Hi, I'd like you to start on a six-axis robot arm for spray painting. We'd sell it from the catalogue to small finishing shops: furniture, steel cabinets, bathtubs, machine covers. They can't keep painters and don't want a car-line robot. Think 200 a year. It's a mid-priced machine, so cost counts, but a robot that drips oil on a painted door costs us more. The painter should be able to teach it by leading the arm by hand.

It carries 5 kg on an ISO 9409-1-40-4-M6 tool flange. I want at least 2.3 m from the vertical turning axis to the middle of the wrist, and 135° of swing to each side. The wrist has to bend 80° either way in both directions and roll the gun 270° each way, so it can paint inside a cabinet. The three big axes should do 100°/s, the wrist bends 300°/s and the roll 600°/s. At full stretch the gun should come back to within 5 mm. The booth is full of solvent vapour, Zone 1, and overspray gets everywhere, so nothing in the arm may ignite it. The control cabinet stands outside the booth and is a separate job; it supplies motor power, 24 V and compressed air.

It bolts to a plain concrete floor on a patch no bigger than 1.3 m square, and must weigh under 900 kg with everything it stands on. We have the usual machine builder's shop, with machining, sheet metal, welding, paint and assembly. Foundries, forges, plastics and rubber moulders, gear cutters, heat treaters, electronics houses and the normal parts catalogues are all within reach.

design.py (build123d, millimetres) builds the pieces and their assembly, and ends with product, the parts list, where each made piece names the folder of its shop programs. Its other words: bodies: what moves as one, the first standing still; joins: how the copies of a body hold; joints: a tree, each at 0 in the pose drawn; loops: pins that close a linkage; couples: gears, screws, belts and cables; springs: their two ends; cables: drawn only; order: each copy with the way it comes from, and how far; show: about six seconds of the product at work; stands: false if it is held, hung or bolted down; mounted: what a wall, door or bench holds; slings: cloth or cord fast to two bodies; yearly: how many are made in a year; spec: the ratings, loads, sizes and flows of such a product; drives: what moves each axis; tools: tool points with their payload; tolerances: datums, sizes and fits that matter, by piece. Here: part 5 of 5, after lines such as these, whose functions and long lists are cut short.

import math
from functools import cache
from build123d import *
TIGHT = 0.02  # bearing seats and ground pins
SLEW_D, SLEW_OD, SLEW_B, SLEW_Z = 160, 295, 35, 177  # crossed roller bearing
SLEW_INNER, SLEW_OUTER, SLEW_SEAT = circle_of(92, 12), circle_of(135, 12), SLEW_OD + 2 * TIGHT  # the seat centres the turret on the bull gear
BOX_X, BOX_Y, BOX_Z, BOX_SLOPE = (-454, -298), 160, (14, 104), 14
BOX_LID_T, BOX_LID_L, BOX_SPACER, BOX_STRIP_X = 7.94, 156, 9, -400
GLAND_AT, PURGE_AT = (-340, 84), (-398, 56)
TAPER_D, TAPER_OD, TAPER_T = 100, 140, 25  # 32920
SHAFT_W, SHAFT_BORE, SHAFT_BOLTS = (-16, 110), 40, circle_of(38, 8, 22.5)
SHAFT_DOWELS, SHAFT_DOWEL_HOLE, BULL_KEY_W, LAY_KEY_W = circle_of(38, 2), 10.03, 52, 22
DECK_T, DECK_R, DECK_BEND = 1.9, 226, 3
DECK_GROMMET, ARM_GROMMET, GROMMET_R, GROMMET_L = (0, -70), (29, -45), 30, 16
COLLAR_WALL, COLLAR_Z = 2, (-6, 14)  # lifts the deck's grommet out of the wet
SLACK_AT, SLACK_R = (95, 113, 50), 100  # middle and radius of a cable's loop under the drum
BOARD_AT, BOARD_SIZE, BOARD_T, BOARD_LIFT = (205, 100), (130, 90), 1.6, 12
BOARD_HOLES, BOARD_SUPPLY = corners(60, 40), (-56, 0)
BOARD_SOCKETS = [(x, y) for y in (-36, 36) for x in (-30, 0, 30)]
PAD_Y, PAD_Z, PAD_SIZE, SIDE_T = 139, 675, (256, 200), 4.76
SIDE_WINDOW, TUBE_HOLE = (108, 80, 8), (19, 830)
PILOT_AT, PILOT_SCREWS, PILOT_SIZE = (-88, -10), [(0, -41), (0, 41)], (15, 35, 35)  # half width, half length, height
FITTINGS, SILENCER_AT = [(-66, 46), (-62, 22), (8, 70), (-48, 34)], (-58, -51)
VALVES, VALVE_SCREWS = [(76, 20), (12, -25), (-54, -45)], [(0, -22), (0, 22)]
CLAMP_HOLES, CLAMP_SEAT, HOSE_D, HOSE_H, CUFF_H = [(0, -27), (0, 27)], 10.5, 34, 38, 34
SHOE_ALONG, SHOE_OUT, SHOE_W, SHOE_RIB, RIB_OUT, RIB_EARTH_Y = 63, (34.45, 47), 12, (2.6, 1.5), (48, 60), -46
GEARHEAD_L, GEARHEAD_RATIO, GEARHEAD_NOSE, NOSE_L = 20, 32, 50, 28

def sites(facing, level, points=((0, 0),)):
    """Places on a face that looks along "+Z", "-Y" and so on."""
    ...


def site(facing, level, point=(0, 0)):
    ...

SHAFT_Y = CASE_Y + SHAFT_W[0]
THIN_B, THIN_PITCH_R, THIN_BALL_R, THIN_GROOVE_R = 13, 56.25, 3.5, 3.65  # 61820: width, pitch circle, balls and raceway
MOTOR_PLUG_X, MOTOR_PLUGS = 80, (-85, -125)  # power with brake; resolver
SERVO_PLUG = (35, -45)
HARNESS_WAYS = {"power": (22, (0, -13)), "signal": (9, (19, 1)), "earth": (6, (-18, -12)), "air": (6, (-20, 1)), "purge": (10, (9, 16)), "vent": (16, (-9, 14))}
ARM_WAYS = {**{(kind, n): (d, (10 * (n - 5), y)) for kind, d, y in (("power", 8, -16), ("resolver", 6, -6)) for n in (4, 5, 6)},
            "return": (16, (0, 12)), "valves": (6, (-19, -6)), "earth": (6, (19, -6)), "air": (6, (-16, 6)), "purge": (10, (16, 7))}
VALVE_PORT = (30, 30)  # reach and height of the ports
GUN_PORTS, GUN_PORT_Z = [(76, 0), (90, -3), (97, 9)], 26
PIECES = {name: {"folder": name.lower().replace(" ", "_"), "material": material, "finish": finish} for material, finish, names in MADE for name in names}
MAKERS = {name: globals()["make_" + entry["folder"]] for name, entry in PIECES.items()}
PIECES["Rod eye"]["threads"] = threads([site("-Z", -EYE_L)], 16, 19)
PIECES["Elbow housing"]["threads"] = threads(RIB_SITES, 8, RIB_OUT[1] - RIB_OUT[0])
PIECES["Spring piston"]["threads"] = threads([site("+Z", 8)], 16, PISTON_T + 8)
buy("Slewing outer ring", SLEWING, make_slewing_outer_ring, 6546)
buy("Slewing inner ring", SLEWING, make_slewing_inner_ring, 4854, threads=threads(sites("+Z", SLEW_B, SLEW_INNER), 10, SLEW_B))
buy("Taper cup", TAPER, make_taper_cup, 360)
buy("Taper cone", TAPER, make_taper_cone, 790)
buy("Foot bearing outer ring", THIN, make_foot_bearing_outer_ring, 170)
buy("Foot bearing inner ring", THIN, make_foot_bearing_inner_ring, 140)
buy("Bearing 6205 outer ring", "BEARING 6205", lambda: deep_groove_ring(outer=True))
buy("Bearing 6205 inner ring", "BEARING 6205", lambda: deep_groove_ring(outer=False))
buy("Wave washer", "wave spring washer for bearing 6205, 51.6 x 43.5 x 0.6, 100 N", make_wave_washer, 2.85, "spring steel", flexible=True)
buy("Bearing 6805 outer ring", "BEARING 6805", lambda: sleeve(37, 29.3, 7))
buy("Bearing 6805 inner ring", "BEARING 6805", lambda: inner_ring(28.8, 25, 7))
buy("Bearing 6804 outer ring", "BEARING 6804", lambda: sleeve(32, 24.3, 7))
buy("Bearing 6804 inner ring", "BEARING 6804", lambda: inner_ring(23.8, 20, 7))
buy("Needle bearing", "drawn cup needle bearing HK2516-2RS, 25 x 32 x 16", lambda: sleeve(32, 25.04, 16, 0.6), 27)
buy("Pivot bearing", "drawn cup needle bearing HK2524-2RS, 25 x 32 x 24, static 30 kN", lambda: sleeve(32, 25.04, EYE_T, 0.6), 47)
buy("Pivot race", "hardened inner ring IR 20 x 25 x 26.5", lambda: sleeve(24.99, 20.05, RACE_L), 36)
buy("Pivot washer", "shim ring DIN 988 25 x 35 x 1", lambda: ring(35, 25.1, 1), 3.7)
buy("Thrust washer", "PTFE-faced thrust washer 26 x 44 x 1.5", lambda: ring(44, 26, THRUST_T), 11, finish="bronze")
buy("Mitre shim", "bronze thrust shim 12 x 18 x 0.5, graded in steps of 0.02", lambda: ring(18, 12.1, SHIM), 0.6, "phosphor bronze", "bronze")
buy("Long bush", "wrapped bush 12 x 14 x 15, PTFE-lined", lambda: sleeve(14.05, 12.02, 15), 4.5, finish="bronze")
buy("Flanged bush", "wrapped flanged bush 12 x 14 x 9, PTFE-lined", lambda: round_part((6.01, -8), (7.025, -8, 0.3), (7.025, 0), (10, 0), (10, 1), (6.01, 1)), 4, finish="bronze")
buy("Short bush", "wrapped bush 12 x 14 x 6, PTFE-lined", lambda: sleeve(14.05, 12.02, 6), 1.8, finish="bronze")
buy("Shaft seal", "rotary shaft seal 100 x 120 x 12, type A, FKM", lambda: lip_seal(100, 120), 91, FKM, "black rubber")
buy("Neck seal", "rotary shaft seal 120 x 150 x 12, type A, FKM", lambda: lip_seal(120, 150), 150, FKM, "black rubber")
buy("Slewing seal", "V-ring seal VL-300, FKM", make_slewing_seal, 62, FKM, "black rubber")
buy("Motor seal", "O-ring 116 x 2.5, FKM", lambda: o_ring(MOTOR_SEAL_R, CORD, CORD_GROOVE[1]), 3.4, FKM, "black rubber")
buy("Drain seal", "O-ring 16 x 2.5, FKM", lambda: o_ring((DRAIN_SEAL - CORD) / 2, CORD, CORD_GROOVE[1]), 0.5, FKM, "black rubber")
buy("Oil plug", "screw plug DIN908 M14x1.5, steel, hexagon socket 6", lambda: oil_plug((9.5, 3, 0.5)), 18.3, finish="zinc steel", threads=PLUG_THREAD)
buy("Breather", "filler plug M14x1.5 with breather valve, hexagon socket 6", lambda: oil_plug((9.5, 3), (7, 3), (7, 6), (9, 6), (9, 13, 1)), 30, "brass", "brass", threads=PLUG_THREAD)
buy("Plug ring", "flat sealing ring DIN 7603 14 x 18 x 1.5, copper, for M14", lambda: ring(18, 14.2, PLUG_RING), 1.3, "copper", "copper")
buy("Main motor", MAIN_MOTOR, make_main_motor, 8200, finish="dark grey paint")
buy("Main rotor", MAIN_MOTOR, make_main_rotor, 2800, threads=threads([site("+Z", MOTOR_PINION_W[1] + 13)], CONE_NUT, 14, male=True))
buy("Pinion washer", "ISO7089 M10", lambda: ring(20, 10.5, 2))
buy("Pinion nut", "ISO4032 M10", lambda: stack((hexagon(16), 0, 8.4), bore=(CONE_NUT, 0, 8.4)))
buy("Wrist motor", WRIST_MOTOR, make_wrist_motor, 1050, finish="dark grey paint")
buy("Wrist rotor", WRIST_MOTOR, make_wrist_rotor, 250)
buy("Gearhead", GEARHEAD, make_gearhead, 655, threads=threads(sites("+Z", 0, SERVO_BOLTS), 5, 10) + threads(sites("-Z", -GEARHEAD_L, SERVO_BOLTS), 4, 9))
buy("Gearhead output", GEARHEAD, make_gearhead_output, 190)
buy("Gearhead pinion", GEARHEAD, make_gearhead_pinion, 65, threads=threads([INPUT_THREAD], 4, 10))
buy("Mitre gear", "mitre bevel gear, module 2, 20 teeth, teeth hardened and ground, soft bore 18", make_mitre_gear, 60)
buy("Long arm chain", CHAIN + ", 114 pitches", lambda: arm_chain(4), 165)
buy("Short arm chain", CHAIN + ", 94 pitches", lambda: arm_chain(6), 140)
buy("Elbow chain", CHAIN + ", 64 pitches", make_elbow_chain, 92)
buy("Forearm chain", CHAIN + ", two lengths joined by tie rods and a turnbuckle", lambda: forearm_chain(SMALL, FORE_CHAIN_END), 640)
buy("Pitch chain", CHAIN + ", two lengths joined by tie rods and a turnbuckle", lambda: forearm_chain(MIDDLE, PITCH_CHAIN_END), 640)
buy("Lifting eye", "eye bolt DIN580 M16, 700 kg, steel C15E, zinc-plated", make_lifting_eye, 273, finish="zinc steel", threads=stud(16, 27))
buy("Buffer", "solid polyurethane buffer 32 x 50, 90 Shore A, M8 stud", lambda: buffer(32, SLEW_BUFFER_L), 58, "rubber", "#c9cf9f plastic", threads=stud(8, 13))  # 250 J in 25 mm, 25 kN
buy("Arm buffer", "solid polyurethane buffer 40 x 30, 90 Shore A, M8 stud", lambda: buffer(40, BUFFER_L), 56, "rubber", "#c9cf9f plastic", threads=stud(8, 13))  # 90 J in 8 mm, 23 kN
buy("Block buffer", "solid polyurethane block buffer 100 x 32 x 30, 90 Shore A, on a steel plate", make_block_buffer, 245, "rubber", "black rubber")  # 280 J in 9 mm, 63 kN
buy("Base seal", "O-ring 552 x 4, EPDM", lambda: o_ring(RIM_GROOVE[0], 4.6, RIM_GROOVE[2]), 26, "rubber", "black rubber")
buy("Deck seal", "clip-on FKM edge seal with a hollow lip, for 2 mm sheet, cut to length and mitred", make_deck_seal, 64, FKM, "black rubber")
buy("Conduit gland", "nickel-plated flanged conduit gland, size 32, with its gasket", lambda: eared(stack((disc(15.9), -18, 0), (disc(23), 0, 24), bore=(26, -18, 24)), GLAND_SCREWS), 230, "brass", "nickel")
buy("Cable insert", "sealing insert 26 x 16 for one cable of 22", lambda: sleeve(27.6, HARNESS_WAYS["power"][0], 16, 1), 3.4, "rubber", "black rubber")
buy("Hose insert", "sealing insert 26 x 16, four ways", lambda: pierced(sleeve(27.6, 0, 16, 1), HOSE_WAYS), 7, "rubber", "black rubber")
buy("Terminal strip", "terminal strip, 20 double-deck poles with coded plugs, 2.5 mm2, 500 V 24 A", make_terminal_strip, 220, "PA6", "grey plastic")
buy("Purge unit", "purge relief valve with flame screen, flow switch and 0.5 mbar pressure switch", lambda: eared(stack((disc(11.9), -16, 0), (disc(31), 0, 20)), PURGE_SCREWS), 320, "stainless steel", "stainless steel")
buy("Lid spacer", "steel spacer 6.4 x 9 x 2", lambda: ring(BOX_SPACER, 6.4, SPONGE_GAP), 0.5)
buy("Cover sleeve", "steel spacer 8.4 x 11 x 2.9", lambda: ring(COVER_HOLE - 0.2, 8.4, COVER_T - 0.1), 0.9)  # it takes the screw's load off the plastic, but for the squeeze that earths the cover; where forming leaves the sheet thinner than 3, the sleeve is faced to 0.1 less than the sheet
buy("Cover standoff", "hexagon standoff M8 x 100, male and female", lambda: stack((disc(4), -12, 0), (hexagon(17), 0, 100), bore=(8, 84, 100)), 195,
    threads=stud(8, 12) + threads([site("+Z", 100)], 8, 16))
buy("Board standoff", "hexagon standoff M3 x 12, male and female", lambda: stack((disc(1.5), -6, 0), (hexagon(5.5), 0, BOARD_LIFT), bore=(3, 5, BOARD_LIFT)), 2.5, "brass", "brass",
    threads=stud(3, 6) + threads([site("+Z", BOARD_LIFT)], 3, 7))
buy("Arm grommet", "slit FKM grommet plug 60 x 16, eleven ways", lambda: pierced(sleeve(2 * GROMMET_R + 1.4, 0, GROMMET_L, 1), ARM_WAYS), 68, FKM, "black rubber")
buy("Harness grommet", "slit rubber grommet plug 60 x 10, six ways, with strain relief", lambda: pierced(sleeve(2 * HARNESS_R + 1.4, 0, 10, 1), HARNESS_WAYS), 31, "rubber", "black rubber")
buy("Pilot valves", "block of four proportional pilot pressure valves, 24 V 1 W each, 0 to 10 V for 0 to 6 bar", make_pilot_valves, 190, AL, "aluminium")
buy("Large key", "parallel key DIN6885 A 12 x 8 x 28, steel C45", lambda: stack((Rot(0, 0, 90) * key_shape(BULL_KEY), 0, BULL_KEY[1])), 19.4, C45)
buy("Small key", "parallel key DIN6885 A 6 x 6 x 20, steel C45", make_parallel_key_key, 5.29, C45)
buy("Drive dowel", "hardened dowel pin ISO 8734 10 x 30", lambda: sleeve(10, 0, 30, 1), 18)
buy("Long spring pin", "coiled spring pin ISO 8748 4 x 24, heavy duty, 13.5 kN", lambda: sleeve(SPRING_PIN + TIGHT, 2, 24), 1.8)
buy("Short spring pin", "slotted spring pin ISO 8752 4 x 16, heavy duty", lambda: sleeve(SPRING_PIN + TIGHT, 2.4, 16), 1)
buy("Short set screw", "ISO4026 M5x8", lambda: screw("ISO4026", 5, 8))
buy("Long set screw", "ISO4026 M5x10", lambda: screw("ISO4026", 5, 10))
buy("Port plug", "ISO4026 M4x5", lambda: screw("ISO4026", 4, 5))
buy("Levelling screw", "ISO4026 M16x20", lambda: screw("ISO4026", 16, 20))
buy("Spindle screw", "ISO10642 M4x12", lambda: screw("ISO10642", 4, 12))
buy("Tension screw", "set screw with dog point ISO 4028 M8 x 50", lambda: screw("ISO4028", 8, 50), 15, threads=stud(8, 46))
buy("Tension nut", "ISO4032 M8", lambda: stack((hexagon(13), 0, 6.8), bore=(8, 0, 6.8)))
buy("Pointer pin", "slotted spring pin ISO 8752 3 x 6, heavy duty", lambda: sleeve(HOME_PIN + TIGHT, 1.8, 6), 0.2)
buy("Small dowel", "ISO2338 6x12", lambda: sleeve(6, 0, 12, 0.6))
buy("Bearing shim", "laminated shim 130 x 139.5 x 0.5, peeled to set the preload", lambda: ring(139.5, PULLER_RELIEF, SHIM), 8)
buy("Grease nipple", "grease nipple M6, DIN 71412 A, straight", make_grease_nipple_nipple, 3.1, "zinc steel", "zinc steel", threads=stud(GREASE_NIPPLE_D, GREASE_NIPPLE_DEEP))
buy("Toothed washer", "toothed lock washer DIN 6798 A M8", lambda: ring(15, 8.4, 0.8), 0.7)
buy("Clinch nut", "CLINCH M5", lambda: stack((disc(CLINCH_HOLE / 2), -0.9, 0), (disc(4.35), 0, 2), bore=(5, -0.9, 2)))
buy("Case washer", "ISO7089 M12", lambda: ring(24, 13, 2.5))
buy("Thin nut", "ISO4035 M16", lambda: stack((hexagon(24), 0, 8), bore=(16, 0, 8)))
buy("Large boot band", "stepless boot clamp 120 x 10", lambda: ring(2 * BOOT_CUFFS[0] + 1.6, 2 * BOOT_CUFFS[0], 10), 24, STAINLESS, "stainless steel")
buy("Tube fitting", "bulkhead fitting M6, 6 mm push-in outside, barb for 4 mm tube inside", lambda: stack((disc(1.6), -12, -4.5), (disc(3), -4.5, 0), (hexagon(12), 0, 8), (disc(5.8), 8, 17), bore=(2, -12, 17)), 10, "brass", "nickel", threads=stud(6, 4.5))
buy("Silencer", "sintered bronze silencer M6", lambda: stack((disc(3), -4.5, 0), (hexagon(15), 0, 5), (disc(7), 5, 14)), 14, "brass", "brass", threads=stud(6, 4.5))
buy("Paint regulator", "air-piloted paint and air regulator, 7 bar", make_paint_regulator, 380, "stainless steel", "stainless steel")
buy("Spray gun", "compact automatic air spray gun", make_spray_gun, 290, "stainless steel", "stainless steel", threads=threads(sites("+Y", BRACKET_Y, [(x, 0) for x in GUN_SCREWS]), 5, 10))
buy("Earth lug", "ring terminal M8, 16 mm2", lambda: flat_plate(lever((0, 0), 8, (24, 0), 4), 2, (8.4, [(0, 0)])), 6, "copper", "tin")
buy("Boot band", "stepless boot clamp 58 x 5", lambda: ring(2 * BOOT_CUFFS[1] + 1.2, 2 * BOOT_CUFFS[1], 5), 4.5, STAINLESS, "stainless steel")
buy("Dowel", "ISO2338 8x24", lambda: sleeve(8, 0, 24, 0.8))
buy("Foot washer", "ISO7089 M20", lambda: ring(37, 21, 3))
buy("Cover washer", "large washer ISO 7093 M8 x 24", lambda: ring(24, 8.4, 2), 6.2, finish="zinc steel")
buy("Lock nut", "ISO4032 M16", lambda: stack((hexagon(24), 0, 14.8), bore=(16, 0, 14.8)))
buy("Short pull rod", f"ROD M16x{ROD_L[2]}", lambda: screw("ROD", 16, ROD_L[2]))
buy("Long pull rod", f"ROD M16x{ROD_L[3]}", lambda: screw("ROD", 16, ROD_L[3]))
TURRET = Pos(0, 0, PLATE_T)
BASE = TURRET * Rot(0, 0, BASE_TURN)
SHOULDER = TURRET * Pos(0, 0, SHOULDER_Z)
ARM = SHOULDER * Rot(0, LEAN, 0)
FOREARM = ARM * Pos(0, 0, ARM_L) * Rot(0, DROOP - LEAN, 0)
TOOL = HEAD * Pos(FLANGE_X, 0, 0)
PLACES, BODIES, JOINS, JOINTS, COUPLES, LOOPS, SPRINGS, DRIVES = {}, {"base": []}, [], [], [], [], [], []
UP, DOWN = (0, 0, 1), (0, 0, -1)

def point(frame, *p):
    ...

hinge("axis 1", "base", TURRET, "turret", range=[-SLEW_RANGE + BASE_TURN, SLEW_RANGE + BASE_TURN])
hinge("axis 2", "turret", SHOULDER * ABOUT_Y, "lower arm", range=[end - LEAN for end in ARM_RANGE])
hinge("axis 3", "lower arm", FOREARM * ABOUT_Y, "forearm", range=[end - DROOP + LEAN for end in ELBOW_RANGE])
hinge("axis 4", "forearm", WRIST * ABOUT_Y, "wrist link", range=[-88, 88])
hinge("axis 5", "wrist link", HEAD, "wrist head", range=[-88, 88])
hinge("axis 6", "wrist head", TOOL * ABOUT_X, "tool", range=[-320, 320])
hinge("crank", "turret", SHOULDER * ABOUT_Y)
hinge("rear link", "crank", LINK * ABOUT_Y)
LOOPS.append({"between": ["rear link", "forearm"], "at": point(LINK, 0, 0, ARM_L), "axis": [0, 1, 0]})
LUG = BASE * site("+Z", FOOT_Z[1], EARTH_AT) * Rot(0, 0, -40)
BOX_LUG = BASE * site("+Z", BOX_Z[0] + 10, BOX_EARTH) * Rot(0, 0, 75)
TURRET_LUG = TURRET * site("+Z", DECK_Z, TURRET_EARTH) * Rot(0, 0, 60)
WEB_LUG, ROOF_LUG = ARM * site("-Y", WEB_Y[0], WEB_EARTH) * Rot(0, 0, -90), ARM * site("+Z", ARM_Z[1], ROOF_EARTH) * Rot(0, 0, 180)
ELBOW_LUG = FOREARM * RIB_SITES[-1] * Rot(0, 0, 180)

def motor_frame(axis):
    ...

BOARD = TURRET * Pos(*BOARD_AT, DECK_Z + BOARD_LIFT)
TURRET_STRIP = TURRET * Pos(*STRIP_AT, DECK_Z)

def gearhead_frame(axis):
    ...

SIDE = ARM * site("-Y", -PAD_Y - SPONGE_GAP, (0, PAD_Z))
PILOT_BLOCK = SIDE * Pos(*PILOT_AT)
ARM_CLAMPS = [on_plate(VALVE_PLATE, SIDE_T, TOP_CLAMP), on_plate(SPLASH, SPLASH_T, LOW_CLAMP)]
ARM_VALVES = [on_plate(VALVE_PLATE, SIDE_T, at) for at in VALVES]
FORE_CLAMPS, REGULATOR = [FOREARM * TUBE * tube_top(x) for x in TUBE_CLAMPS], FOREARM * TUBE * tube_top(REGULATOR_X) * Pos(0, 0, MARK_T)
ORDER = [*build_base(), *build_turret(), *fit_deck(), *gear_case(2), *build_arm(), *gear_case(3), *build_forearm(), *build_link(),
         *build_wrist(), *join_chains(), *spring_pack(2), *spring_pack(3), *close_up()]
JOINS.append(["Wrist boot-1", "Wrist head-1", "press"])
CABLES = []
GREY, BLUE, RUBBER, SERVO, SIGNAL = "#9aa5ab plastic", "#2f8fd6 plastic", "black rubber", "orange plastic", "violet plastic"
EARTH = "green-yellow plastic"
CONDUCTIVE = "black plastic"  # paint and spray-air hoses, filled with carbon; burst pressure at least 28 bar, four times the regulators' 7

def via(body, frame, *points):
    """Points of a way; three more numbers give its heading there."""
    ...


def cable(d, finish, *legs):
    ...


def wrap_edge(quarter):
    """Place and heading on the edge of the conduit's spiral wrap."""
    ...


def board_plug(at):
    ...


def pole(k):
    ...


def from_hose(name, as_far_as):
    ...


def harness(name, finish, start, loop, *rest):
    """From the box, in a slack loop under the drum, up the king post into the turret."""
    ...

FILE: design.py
def twist_loop(side):
    """Past the middle of the drum and back, so that a screened cable has a metre to take the twist of axis 1."""
    x, y, z = SLACK_AT
    return [(x, side * (y + SLACK_R), z, 1, 0, 0), (x + SLACK_R, side * y, z), (x, side * (y - SLACK_R), z, -1, 0, 0)]


def into_arm(name):
    """Through the deck, past the shoulder's axis, into the arm's motor room."""
    x, y = ARM_WAYS[name][1]
    return (via("turret", SHOULDER * Pos(*DECK_GROMMET), (x, y, COLLAR_Z[0] - DECK_R - 2, *UP), (x, y, COLLAR_Z[1] - DECK_R + 2, *UP), (x + 25, y - 8, -90))
            + via("lower arm", ARM * Pos(*ARM_GROMMET), (x + 16, y - 30, 70), (x, y, 245, *UP), (x, y, 300, *UP)))


# The cabinet holds the six servo amplifiers, the brake outputs, the purge control and the two-channel stop chain that cuts the amplifiers' contactors.
# Rails:  amplifiers 1 to 3   3 x 400 V, 3.4 A, 10 A peak each   power harness (1.5 mm2), both terminal strips, motor leads 1 to 3
#         amplifiers 4 to 6   3 x 230 V, 1.5 A, 4.5 A peak each  power harness (0.75 mm2), both terminal strips, motor leads 4 to 6
#         brake outputs       24 V, 3 x 0.8 A and 3 x 0.3 A   six pairs in the power harness, and one in each motor lead
#         measuring supply    24 V, 0.3 A, with RS-485   signal cable to the measurement board
#         valve outputs       24 V, 0.16 A, and four of 0 to 10 V   six cores of the power harness, and the lead to the pilot valves
#         These are 18 + 12 + 6 = 36 of each strip's 40 ways; the other four take the motors' earth cores and screens. Each lead has its own coded plug.
# Inputs: six resolvers by their own leads to the measurement board. A fourth pair in each lead puts the motor's thermal protector into one loop, which runs by the signal cable to the stop chain.
#         The purge switches have an unbroken blue lead through the far hose to a barrier in the cabinet, away from strips and power cores.
#         The painter's hand-held enabling switch has its own blue lead to a barrier in the cabinet, outside the arm, and acts on the stop chain, which also cuts the brake outputs, so that the brakes set.
# Earth:  16 mm2 from the lug on the base along the conduit; straps from box to turret, turret to lower arm and lower arm to forearm; a wire from the forearm to the gun.
# Air:    pilot air runs from the hose up to the pilot valves, which set the four regulators. Purge air has its own tube from the cabinet's purge valve to the arm's motor room:
#         120 l/min for five minutes before power comes on, then what leaks. It returns by a wide tube to the turret, by the grommets' vents through the base to the box, and leaves at the purge unit.
#         The machined joints of these rooms and the corners of the deck's seals get flange sealant, which is not drawn
CONDUIT_D, WRAP_PITCH, WRAP_TURNS = 40, 42, 16
CONDUIT = Edge.make_spline([(GLAND_AT[0], -BOX_Y - 24, GLAND_AT[1]), (-290, -335, 92), (-140, -400, 45), (160, -505, 23), (520, -566, 23), (830, -510, 3)], tangents=[(0, -1, 0), (1, 0.3, 0)], scale=False)
cable(CONDUIT_D, GREY, via("base", BASE, *((*(CONDUIT @ (k / 14)), *(CONDUIT % (k / 14))) for k in range(15))))
cable(3, "#6d777c plastic", via("base", BASE, *(wrap_edge(k) for k in range(4 * WRAP_TURNS))))
cable(36, RUBBER, via("base", BASE, (GLAND_AT[0], BOX_Y + 24, GLAND_AT[1], 0, 1, 0), (-360, 430, 55), (-500, 610, 22), (-680, 680, 0, -1, 0.3, 0)))  # signal cables and air
cable(6, EARTH, via("base", LUG, (28, 0, 3, 1, 0, 0)), via("base", BASE, (-70, -365, 48), (-10, -420, 48, 1, -0.6, -0.1)))
cable(HARNESS_WAYS["power"][0], SERVO, via("base", BASE, (GLAND_AT[0], -BOX_Y - 24, GLAND_AT[1], 0, 1, 0), (GLAND_AT[0], -140, GLAND_AT[1], 0, 1, 0), (-330, -64, 62, 0, 1, -0.4), (BOX_STRIP_X + 18, 4, 42, -1, 0.4, 0)))
cable(5, BLUE, from_hose("switch", 135), via("base", BASE, (-385, 100, 104), (-420, 0, 108, 0, -1, 0), (-410, -100, 90), (PURGE_AT[0], 16 - BOX_Y, PURGE_AT[1], 0, -1, 0)))
harness("power", SERVO, via("base", BASE, (BOX_STRIP_X + 18, 28, 48, 1, 0, 0.25)), [(-180, -10, 54), *twist_loop(-1)],
        via("turret", TURRET, (0, -13, 342, *UP), (3, 7, 392), (10, 56, 413), (17, 105, 394)), via("turret", TURRET_STRIP, (0, 0, 30, *DOWN)))
harness("signal", SIGNAL, from_hose("signal", 140) + via("base", BASE, (-346, 87, 86, 0, -1, -0.1), (-335, 60, 82)), [(-150, 70, 70), *twist_loop(1)], via("turret", TURRET, (19, 1, 340, *UP), (80, 60, 405)), via("turret", BOARD, (*BOARD_SUPPLY, BOARD_T, *DOWN)))
harness("earth", EARTH, via("base", BOX_LUG, (28, 0, 3, 1, 0, 0.2)), [(-100, 20, 80)], via("turret", TURRET_LUG, (58, -4, 34), (28, 0, 3, -1, 0, -0.9)))
harness("air", BLUE, from_hose("air", 100), [(-150, 40, 100), (-60, 30, 100)], into_arm("air"), via("lower arm", PILOT_BLOCK, (6, -110, -28, 0, 1, 0), (6, -PILOT_SIZE[1], -28, 0, 1, 0)))
harness("purge", BLUE, from_hose("purge", 140) + via("base", BASE, (-359, 86, 86, 0, -1, 0.2), (-343, 52, 93)), [(-130, 95, 50), (-10, 60, 60)], into_arm("purge"), via("lower arm", ARM, (60, -25, 560, *UP)))
cable(ARM_WAYS["return"][0], BLUE, via("turret", SHOULDER * Pos(*DECK_GROMMET, -DECK_R), (*ARM_WAYS["return"][1], -20, *UP)), into_arm("return"))
cable(6, EARTH, via("turret", TURRET_LUG, (24, 0, 3, *UP)), into_arm("earth"), via("lower arm", WEB_LUG, (90, 0, 20), (28, 0, 3, -1, 0, -0.2)))
cable(6, EARTH, via("lower arm", ROOF_LUG, (28, 0, 3, 1, 0, 1)), via("lower arm", ARM, (-18, -100, 835), (-30, RIB_EARTH_Y, 885)),
      via("forearm", ELBOW_LUG, (28, 0, 3, -1, 0, -0.4)))  # its slack for the elbow lies behind the near cheek, clear of the forearm's tail
cable(3, EARTH, via("forearm", REGULATOR, (*VALVE_SCREWS[1], 8, 1, 0, 0.3)), via("forearm", FOREARM, (1385, 16, 216), (1460, 16, 290), (1570, 16, 340)),
      via("tool", TOOL, (10, 16, 180), (85, 24, 13, *DOWN)))
cable(6, GREY, pole(2.5), into_arm("valves"), via("lower arm", PILOT_BLOCK, (-6, -110, -28, 0, 1, 0), (-6, -PILOT_SIZE[1], -28, 0, 1, 0)))
for (x, y), port, deep in zip([*FITTINGS, SILENCER_AT], (18, -4, 29, 7, -18), (62, 56, 64, 60, 56)):
    a = PILOT_AT[0], PILOT_AT[1] + port
    cable(4, BLUE, via("lower arm", SIDE, (*a, -PILOT_SIZE[2], *DOWN), ((a[0] + x) / 2, y + 6 if x > 0 else (a[1] + y) / 2, -deep), (x, y, -30, *UP), (x, y, -4.5 if (x, y) == SILENCER_AT else -12, *UP)))
for n in (1, 2, 3):
    power, resolver = (via("turret", motor_frame(n), (MOTOR_PLUG_X, 0, z, -1, 0, 0)) for z in MOTOR_PLUGS)
    cable(10, SERVO, pole({1: 1, 2: 4, 3: 5}[n]), via("turret", TURRET, *{1: [(-62, -30, 375)], 2: [(30, -20, 332)], 3: [(-40, 50, 334)]}[n]), power)
    cable(6, SIGNAL, board_plug(BOARD_SOCKETS[n - 1]), via("turret", TURRET, *{1: [(110, 50, 400), (-40, -20, 418), (-104, -80, 422)], 2: [(130, 62, 385), (84, 10, 345)], 3: [(150, 50, 390), (60, 36, 370), (-70, 26, 350)]}[n]), resolver)
for n in (4, 5, 6):
    resolver_start = board_plug(BOARD_SOCKETS[n - 1]) + via("turret", TURRET, (130, 90, 380 + 6 * n), (50, -30, 350 + 6 * n))
    for kind, finish, start, side in (("power", SERVO, pole({4: 0, 5: 2, 6: 3}[n]), -1), ("resolver", SIGNAL, resolver_start, 1)):
        cable(ARM_WAYS[kind, n][0], finish, start, into_arm((kind, n)), via("lower arm", ARM, ({4: -45, 5: 100, 6: -20}[n], -60 + 5 * side, 556, *UP)),
              via("lower arm", gearhead_frame(n) * Pos(6 * side, 0, -GEARHEAD_L), ({4: 12, 5: 28, 6: -8}[n], 70, -4), (0, *SERVO_PLUG, *DOWN)))

# Paint and air run outside, in a conductive rubber sleeve as far as the middle of the forearm. A clip and a wire earth each length of it to the nearest regulator; they are not drawn.
cable(HOSE_D - 1, RUBBER, via("base", BASE, (-420, 900, 0, 1, -0.5, 0)), via("turret", TURRET, (0, 560, 60), (90, 400, 330), (60, 385, 680), (20, 335, 845)),
      via("lower arm", ARM_CLAMPS[1], (-105, 0, HOSE_H + 36, 1, 0, -1), (-25, 0, HOSE_H, 1, 0, 0), (25, 0, HOSE_H, 1, 0, 0)))
cable(HOSE_D - 1, RUBBER, via("lower arm", ARM_CLAMPS[0], (-25, 0, HOSE_H, 1, 0, 0), (60, 0, HOSE_H, 1, 0, 0)),
      via("forearm", FOREARM, (-130, 175, 60), (-95, 135, 235), (20, 70, 300), (200, 15, 282)),
      via("forearm", FORE_CLAMPS[0], (-30, 0, HOSE_H, 1, 0, 0), (30, 0, HOSE_H, 1, 0, 0)), via("forearm", FORE_CLAMPS[1], (-20, 0, CUFF_H, 1, 0, 0), (30, 0, CUFF_H, 1, 0, 0)))
for k, (valve, port) in enumerate(zip(ARM_VALVES, GUN_PORTS)):
    y = 9 * (k - 1)
    cable(8, CONDUCTIVE, via("lower arm", ARM_CLAMPS[1], (25, -y, HOSE_H, 1, 0, 0)), via("lower arm", valve, (-VALVE_PORT[0], 0, VALVE_PORT[1], 1, 0, 0)))
    cable(6, CONDUCTIVE, via("lower arm", valve, (VALVE_PORT[0], 0, VALVE_PORT[1], 1, 0, 0), *[(70, 0, 70), (20, -20, 110)] * (k < 2)),
          via("lower arm", ARM_CLAMPS[0], *[(-70, 34, 92)] * (k < 2), (-25, -y, HOSE_H, 1, 0, 0)))
    fed = via("forearm", FORE_CLAMPS[1], (30, y, CUFF_H, 1, 0, 0))
    if k == 1:
        cable(8, CONDUCTIVE, fed, via("forearm", REGULATOR, (-VALVE_PORT[0], 0, VALVE_PORT[1], 1, 0, 0)))
    cable(8, CONDUCTIVE, fed + via("forearm", REGULATOR, (0, 3 * y, 16, 1, 0, 0)) if y else via("forearm", REGULATOR, (VALVE_PORT[0], 0, VALVE_PORT[1], 1, 0, 0)),
          via("forearm", FOREARM, (1385, y, 216), (1460, y, 290), (1570, y, 340)), via("tool", TOOL, (10, y, 180), (*port, GUN_PORT_Z, *DOWN)))
TIES = [("forearm", REGULATOR * Pos(-160, 0, 24)), ("forearm", FOREARM * Pos(1460, 0, 290) * Rot(0, -35, 0)), ("forearm", FOREARM * Pos(1570, 0, 340)), ("tool", TOOL * Pos(10, 0, 180) * Rot(0, 40, 0))]
for body, tie in TIES:
    cable(2, "white plastic", via(body, tie, (0, 0, 5, 0, 1, 0), (0, 19, 0, *DOWN), (0, 0, -5, 0, -1, 0), (0, -15, 0, *UP), (2, 0, 5, 0, 1, 0)))
for k, at in enumerate(FITTINGS):  # pilot air
    cable(6, BLUE, via("lower arm", SIDE, (*at, SIDE_T + 17, *UP), (at[0] / 2 + 12, at[1] / 2 + 66, 62)),
          via("lower arm", ARM * Pos(TUBE_HOLE[0] + 8 * (k % 3 - 1), 0, TUBE_HOLE[1] + 8 * (k // 3)), (0, -140, 0, 0, 1, 0), (0, -100, 0, 0, 1, 0), (72, 20, 0, 0, 1, 0), (0, 104, 0, 0, 1, 0), (0, 140, 0, 0, 1, 0), (0, 240, -30)),
          via("lower arm", ARM_VALVES[2 - k], (30, 0, 116), (0, 0, 74, *DOWN)) if k < 3 else via("lower arm", ARM_CLAMPS[0], (-20, 50, 100), (-62, 16, 70), (-25, 0, HOSE_H + 9, 1, 0, 0)))
cable(6, BLUE, via("forearm", FORE_CLAMPS[1], (30, 0, CUFF_H + 9, 1, 0, 0)), via("forearm", REGULATOR, (-90, 0, 46), (-30, 0, 96), (0, 0, 74, *DOWN)))


def close_dowels(facing, level, register, dowels):
    """Both dowels of a shoulder shaft carry torque, so both holes stay round and are placed within 0.02 of the joint face and its register (radius, height)."""
    face, (r, height) = site(facing, level), register
    return {"datums": [point(face, 0, TAPER_D / 2 - 3, 0), point(face, r, 0, height)],
            "features": [{"at": point(place, 0, 0, -8), "position": TIGHT} for place in sites(facing, level, dowels)]}


TOLERANCES = {"Shoulder shaft": close_dowels("-Z", SHAFT_W[0], ((TAPER_D + TIGHT) / 2, -2), SHAFT_DOWELS),
              "Arm foot": close_dowels("-Y", -SHAFT_Y, (TAPER_D / 2 + TIGHT, 1), [p[::-1] for p in SHAFT_DOWELS]),
              "Elbow crank": close_dowels("+Y", SHAFT_Y, (SHAFT_BORE / 2 - TIGHT, 2), SHAFT_DOWELS),
              "Base": {"features": [{"at": [0, SLEW_SEAT / 2, SLEW_Z + 5], "size": "JS7"}]}}
TOLERANCES["Elbow crank"]["features"].append({"at": [0, SHAFT_Y - THIN_B / 2, (TAPER_D + TIGHT) / 2], "size": "js7"})  # this press fit retains the 61820


def copies(name):
    piece = MAKERS[name]()
    return [place * piece for place in PLACES[name]]


if __name__ == "__main__":
    assembly = Compound(children=[
        *copies("Floor plate"),  # Floor plate
        *copies("Levelling screw"),  # Levelling screw
        *copies("Base"),  # Base
        *copies("Base seal"),  # Base seal
        *copies("Foot washer"),  # Foot washer
        *copies("Connection box"),  # Connection box
        *copies("Terminal strip"),  # Terminal strip
        *copies("Earth lug"),  # Earth lug
        *copies("Toothed washer"),  # Toothed washer
        *copies("Conduit gland"),  # Conduit gland
        *copies("Cable insert"),  # Cable insert
        *copies("Hose insert"),  # Hose insert
        *copies("Rating plate"),  # Rating plate
        *copies("Purge unit"),  # Purge unit
        *copies("Harness grommet"),  # Harness grommet
        *copies("Box gasket"),  # Box gasket
        *copies("Lid spacer"),  # Lid spacer
        *copies("Box lid"),  # Box lid
        *copies("Stop block"),  # Stop block
        *copies("Buffer"),  # Buffer
        *copies("Drive dowel"),  # Drive dowel
        *copies("King post"),  # King post
        *copies("Slewing outer ring"),  # Slewing outer ring

        *copies("Slewing inner ring"),  # Slewing inner ring
        *copies("Slewing seal"),  # Slewing seal
        *copies("Grease nipple"),  # Grease nipple
        *copies("Turret pan"),  # Turret pan
        *copies("Stop lug"),  # Stop lug
        *copies("Plug ring"),  # Plug ring
        *copies("Oil plug"),  # Oil plug
        *copies("Neck seal"),  # Neck seal
        *copies("Wave washer"),  # Wave washer
        *copies("Large key"),  # Large key
        *copies("Bull gear"),  # Bull gear
        *copies("Pinion shaft"),  # Pinion shaft
        *copies("Small key"),  # Small key
        *copies("Lay wheel"),  # Lay wheel
        *copies("Bearing 6205 outer ring"),  # Bearing 6205 outer ring
        *copies("Bearing 6205 inner ring"),  # Bearing 6205 inner ring
        *copies("Long grease lance"),  # Long grease lance
        *copies("Short grease lance"),  # Short grease lance
        *copies("Dowel"),  # Dowel
        *copies("Turret frame"),  # Turret frame
        *copies("Drain spout"),  # Drain spout
        *copies("Main motor"),  # Main motor
        *copies("Main rotor"),  # Main rotor
        *copies("Motor pinion"),  # Motor pinion
        *copies("Pinion washer"),  # Pinion washer
        *copies("Pinion nut"),  # Pinion nut
        *copies("Board standoff"),  # Board standoff
        *copies("Measurement board"),  # Measurement board
        *copies("Drain seal"),  # Drain seal
        *copies("Deck strap"),  # Deck strap
        *copies("Strap gasket"),  # Strap gasket
        *copies("Turret deck"),  # Turret deck
        *copies("Deck collar"),  # Deck collar
        *copies("Rear deck"),  # Rear deck
        *copies("Deck seal"),  # Deck seal
        *copies("Arm grommet"),  # Arm grommet
        *copies("Stop yoke"),  # Stop yoke
        *copies("Block buffer"),  # Block buffer
        *copies("Gear case"),  # Gear case
        *copies("Zero plate"),  # Zero plate
        *copies("Shoulder shaft"),  # Shoulder shaft
        *copies("Taper cup"),  # Taper cup
        *copies("Taper cone"),  # Taper cone
        *copies("Bearing shim"),  # Bearing shim
        *copies("Gear lid"),  # Gear lid
        *copies("Breather"),  # Breather
        *copies("Shaft seal"),  # Shaft seal
        *copies("Motor seal"),  # Motor seal
        *copies("Lifting eye"),  # Lifting eye
        *copies("Case washer"),  # Case washer
        *copies("Lower arm"),  # Lower arm
        *copies("Drive support"),  # Drive support
        *copies("Bearing 6805 outer ring"),  # Bearing 6805 outer ring
        *copies("Bearing 6805 inner ring"),  # Bearing 6805 inner ring
        *copies("Gearhead"),  # Gearhead
        *copies("Gearhead output"),  # Gearhead output
        *copies("Gearhead pinion"),  # Gearhead pinion
        *copies("Wrist motor"),  # Wrist motor
        *copies("Wrist rotor"),  # Wrist rotor
        *copies("Journal sprocket"),  # Journal sprocket
        *copies("Short set screw"),  # Short set screw
        *copies("Drive clamp"),  # Drive clamp
        *copies("Drive sprocket"),  # Drive sprocket
        *copies("Drive spacer"),  # Drive spacer
        *copies("Arm foot"),  # Arm foot
        *copies("Arm pointer"),  # Arm pointer
        *copies("Elbow crank"),  # Elbow crank
        *copies("Foot bearing outer ring"),  # Foot bearing outer ring
        *copies("Foot bearing inner ring"),  # Foot bearing inner ring
        *copies("Arm buffer"),  # Arm buffer
        *copies("Elbow housing"),  # Elbow housing
        *copies("Twin sprocket"),  # Twin sprocket
        *copies("Needle bearing"),  # Needle bearing
        *copies("Sprocket spacer"),  # Sprocket spacer
        *copies("Thrust washer"),  # Thrust washer
        *copies("Countershaft"),  # Countershaft
        *copies("Chain guide"),  # Chain guide
        *copies("Tension screw"),  # Tension screw
        *copies("Tension nut"),  # Tension nut
        *copies("Chain shoe"),  # Chain shoe
        *copies("Wide sprocket"),  # Wide sprocket
        *copies("Forearm half"),  # Forearm half
        *copies("Clinch nut"),  # Clinch nut
        *copies("Far forearm half"),  # Far forearm half
        *copies("Forearm root"),  # Forearm root
        *copies("Forearm nose"),  # Forearm nose
        *copies("Elbow shaft"),  # Elbow shaft
        *copies("Elbow collar"),  # Elbow collar
        *copies("Elbow cap"),  # Elbow cap
        *copies("Pointer pin"),  # Pointer pin
        *copies("Elbow pointer"),  # Elbow pointer
        *copies("Link tube"),  # Link tube
        *copies("Link eye"),  # Link eye
        *copies("Crank pin"),  # Crank pin
        *copies("Pin cap"),  # Pin cap
        *copies("Tail pin"),  # Tail pin
        *copies("Wrist head"),  # Wrist head
        *copies("Bearing 6804 outer ring"),  # Bearing 6804 outer ring
        *copies("Bearing 6804 inner ring"),  # Bearing 6804 inner ring
        *copies("Bearing spacer"),  # Bearing spacer
        *copies("Spindle spacer"),  # Spindle spacer
        *copies("Mitre gear"),  # Mitre gear
        *copies("Tool flange"),  # Tool flange
        *copies("Spindle cap"),  # Spindle cap
        *copies("Spindle screw"),  # Spindle screw
        *copies("Long set screw"),  # Long set screw
        *copies("Wrist link"),  # Wrist link
        *copies("Flanged bush"),  # Flanged bush
        *copies("Wrist pinion"),  # Wrist pinion
        *copies("Long bush"),  # Long bush
        *copies("Mitre sprocket"),  # Mitre sprocket
        *copies("Roll pinion"),  # Roll pinion
        *copies("Yaw wheel"),  # Yaw wheel
        *copies("Short spring pin"),  # Short spring pin
        *copies("King pin"),  # King pin
        *copies("Roll wheel"),  # Roll wheel
        *copies("Mitre shim"),  # Mitre shim
        *copies("Large guard"),  # Large guard
        *copies("Small guard"),  # Small guard
        *copies("Small dowel"),  # Small dowel
        *copies("Wrist fork"),  # Wrist fork
        *copies("Short bush"),  # Short bush
        *copies("Pitch sprocket"),  # Pitch sprocket
        *copies("Pitch spacer"),  # Pitch spacer
        *copies("Pitch shaft"),  # Pitch shaft
        *copies("Long spring pin"),  # Long spring pin
        *copies("Pitch chain"),  # Pitch chain
        *copies("Elbow chain"),  # Elbow chain
        *copies("Long arm chain"),  # Long arm chain
        *copies("Forearm chain"),  # Forearm chain
        *copies("Short arm chain"),  # Short arm chain
        *copies("Long spring crank"),  # Long spring crank
        *copies("Spring can"),  # Spring can
        *copies("Can cap"),  # Can cap
        *copies("Arm spring"),  # Arm spring
        *copies("Inner arm spring"),  # Inner arm spring
        *copies("Short pull rod"),  # Short pull rod
        *copies("Spring piston"),  # Spring piston
        *copies("Lock nut"),  # Lock nut
        *copies("Thin nut"),  # Thin nut
        *copies("Rod eye"),  # Rod eye
        *copies("Pivot bearing"),  # Pivot bearing
        *copies("Can foot"),  # Can foot
        *copies("Pivot race"),  # Pivot race
        *copies("Pivot washer"),  # Pivot washer
        *copies("Short spring crank"),  # Short spring crank
        *copies("Forearm spring"),  # Forearm spring
        *copies("Inner forearm spring"),  # Inner forearm spring
        *copies("Long pull rod"),  # Long pull rod
        *copies("End gasket"),  # End gasket
        *copies("End cover"),  # End cover
        *copies("Cover standoff"),  # Cover standoff
        *copies("Domed cover"),  # Domed cover
        *copies("Cover sleeve"),  # Cover sleeve
        *copies("Cover washer"),  # Cover washer
        *copies("Rear lid"),  # Rear lid
        *copies("Splash plate"),  # Splash plate
        *copies("Elbow hatch"),  # Elbow hatch
        *copies("Side gasket"),  # Side gasket
        *copies("Side plate"),  # Side plate
        *copies("Pilot valves"),  # Pilot valves
        *copies("Valve plate"),  # Valve plate
        *copies("Tube fitting"),  # Tube fitting
        *copies("Silencer"),  # Silencer
        *copies("Port plug"),  # Port plug
        *copies("Regulator plate"),  # Regulator plate
        *copies("Hose clamp"),  # Hose clamp
        *copies("Paint regulator"),  # Paint regulator
        *copies("Hose cuff"),  # Hose cuff
        *copies("Wrist boot"),  # Wrist boot
        *copies("Large boot band"),  # Large boot band
        *copies("Boot band"),  # Boot band
        *copies("Gun bracket"),  # Gun bracket
        *copies("Bracket spigot"),  # Bracket spigot
        *copies("Spray gun"),  # Spray gun
        *copies("Hexagon bolt M20x65"),  # Hexagon bolt M20x65
        *copies("Cap screw M8x25"),  # Cap screw M8x25
        *copies("Cap screw M4x12"),  # Cap screw M4x12
        *copies("Cap screw M8x12"),  # Cap screw M8x12
        *copies("Cap screw M6x14"),  # Cap screw M6x14
        *copies("Cap screw M6x16"),  # Cap screw M6x16
        *copies("Cap screw M6x20"),  # Cap screw M6x20
        *copies("Cap screw M10x40"),  # Cap screw M10x40
        *copies("Cap screw M8x30"),  # Cap screw M8x30
        *copies("Cap screw M10x45"),  # Cap screw M10x45
        *copies("Cap screw M10x35"),  # Cap screw M10x35
        *copies("Cap screw M10x30"),  # Cap screw M10x30
        *copies("Cap screw M3x6"),  # Cap screw M3x6
        *copies("Button screw M5x10"),  # Button screw M5x10
        *copies("Cap screw M16x110"),  # Cap screw M16x110
        *copies("Button screw M6x12"),  # Button screw M6x12
        *copies("Button screw M4x8"),  # Button screw M4x8
        *copies("Cap screw M12x30"),  # Cap screw M12x30
        *copies("Cap screw M5x50"),  # Cap screw M5x50
        *copies("Cap screw M4x14"),  # Cap screw M4x14
        *copies("Button screw M5x20"),  # Button screw M5x20
        *copies("Button screw M5x35"),  # Button screw M5x35
        *copies("Button screw M8x12"),  # Button screw M8x12
        *copies("Cap screw M12x45"),  # Cap screw M12x45
        *copies("Button screw M6x20"),  # Button screw M6x20
        *copies("Button screw M5x8"),  # Button screw M5x8
        *copies("Button screw M6x16"),  # Button screw M6x16
        *copies("Button screw M8x16"),  # Button screw M8x16
        *copies("Button screw M5x14"),  # Button screw M5x14
        *copies("Button screw M6x14"),  # Button screw M6x14
        *copies("Cap screw M6x35"),  # Cap screw M6x35
        *copies("Cap screw M10x160"),  # Cap screw M10x160
        *copies("Cap screw M20x55"),  # Cap screw M20x55
        *copies("Cap screw M20x45"),  # Cap screw M20x45
        *copies("Button screw M8x20"),  # Button screw M8x20
        *copies("Cap screw M5x16"),  # Cap screw M5x16
        *copies("Button screw M6x10"),  # Button screw M6x10
        *copies("Button screw M5x12"),  # Button screw M5x12
    ])

product = {
    "name": "Six-axis painting robot, 5 kg, long forearm",
    "yearly": 200,
    "pieces": PIECES,
    "bodies": BODIES,
    "joins": JOINS,
    "joints": JOINTS,
    "loops": LOOPS,
    "couples": COUPLES,
    "springs": SPRINGS,
    "slings": [["Wrist boot-1", "forearm", "wrist head"]],
    "drives": DRIVES,
    "tools": [{"on": "Tool flange-1", "at": point(TOOL), "payload_kg": 5}],
    "cables": CABLES,
    "order": ORDER,
    "tolerances": TOLERANCES,
    "stands": False,
    "mounted": ["Floor plate-1"],
    "show": [
        {"move": {"axis 1": -40, "axis 2": 30, "axis 3": -12, "axis 4": 40, "axis 5": 25, "axis 6": 90}, "seconds": 1.3},
        {"move": {"axis 1": 35, "axis 5": -25, "axis 6": -90}, "seconds": 1.3},
        {"move": {"axis 2": 50, "axis 3": -52, "axis 4": 50}, "seconds": 0.9},
        {"move": {"axis 1": -35, "axis 5": 25, "axis 6": 240}, "seconds": 1.3},
        {"move": {f"axis {n}": 0 for n in range(1, 7)}, "seconds": 1.3}],
    "spec": {"grams": 610000 + 206000,
             "mates": [["Tool flange-1", "PCD 40"]], "loads": [{"on": "Tool flange-1", "newtons": 49, "way": DOWN, "at": point(TOOL)}]},
}
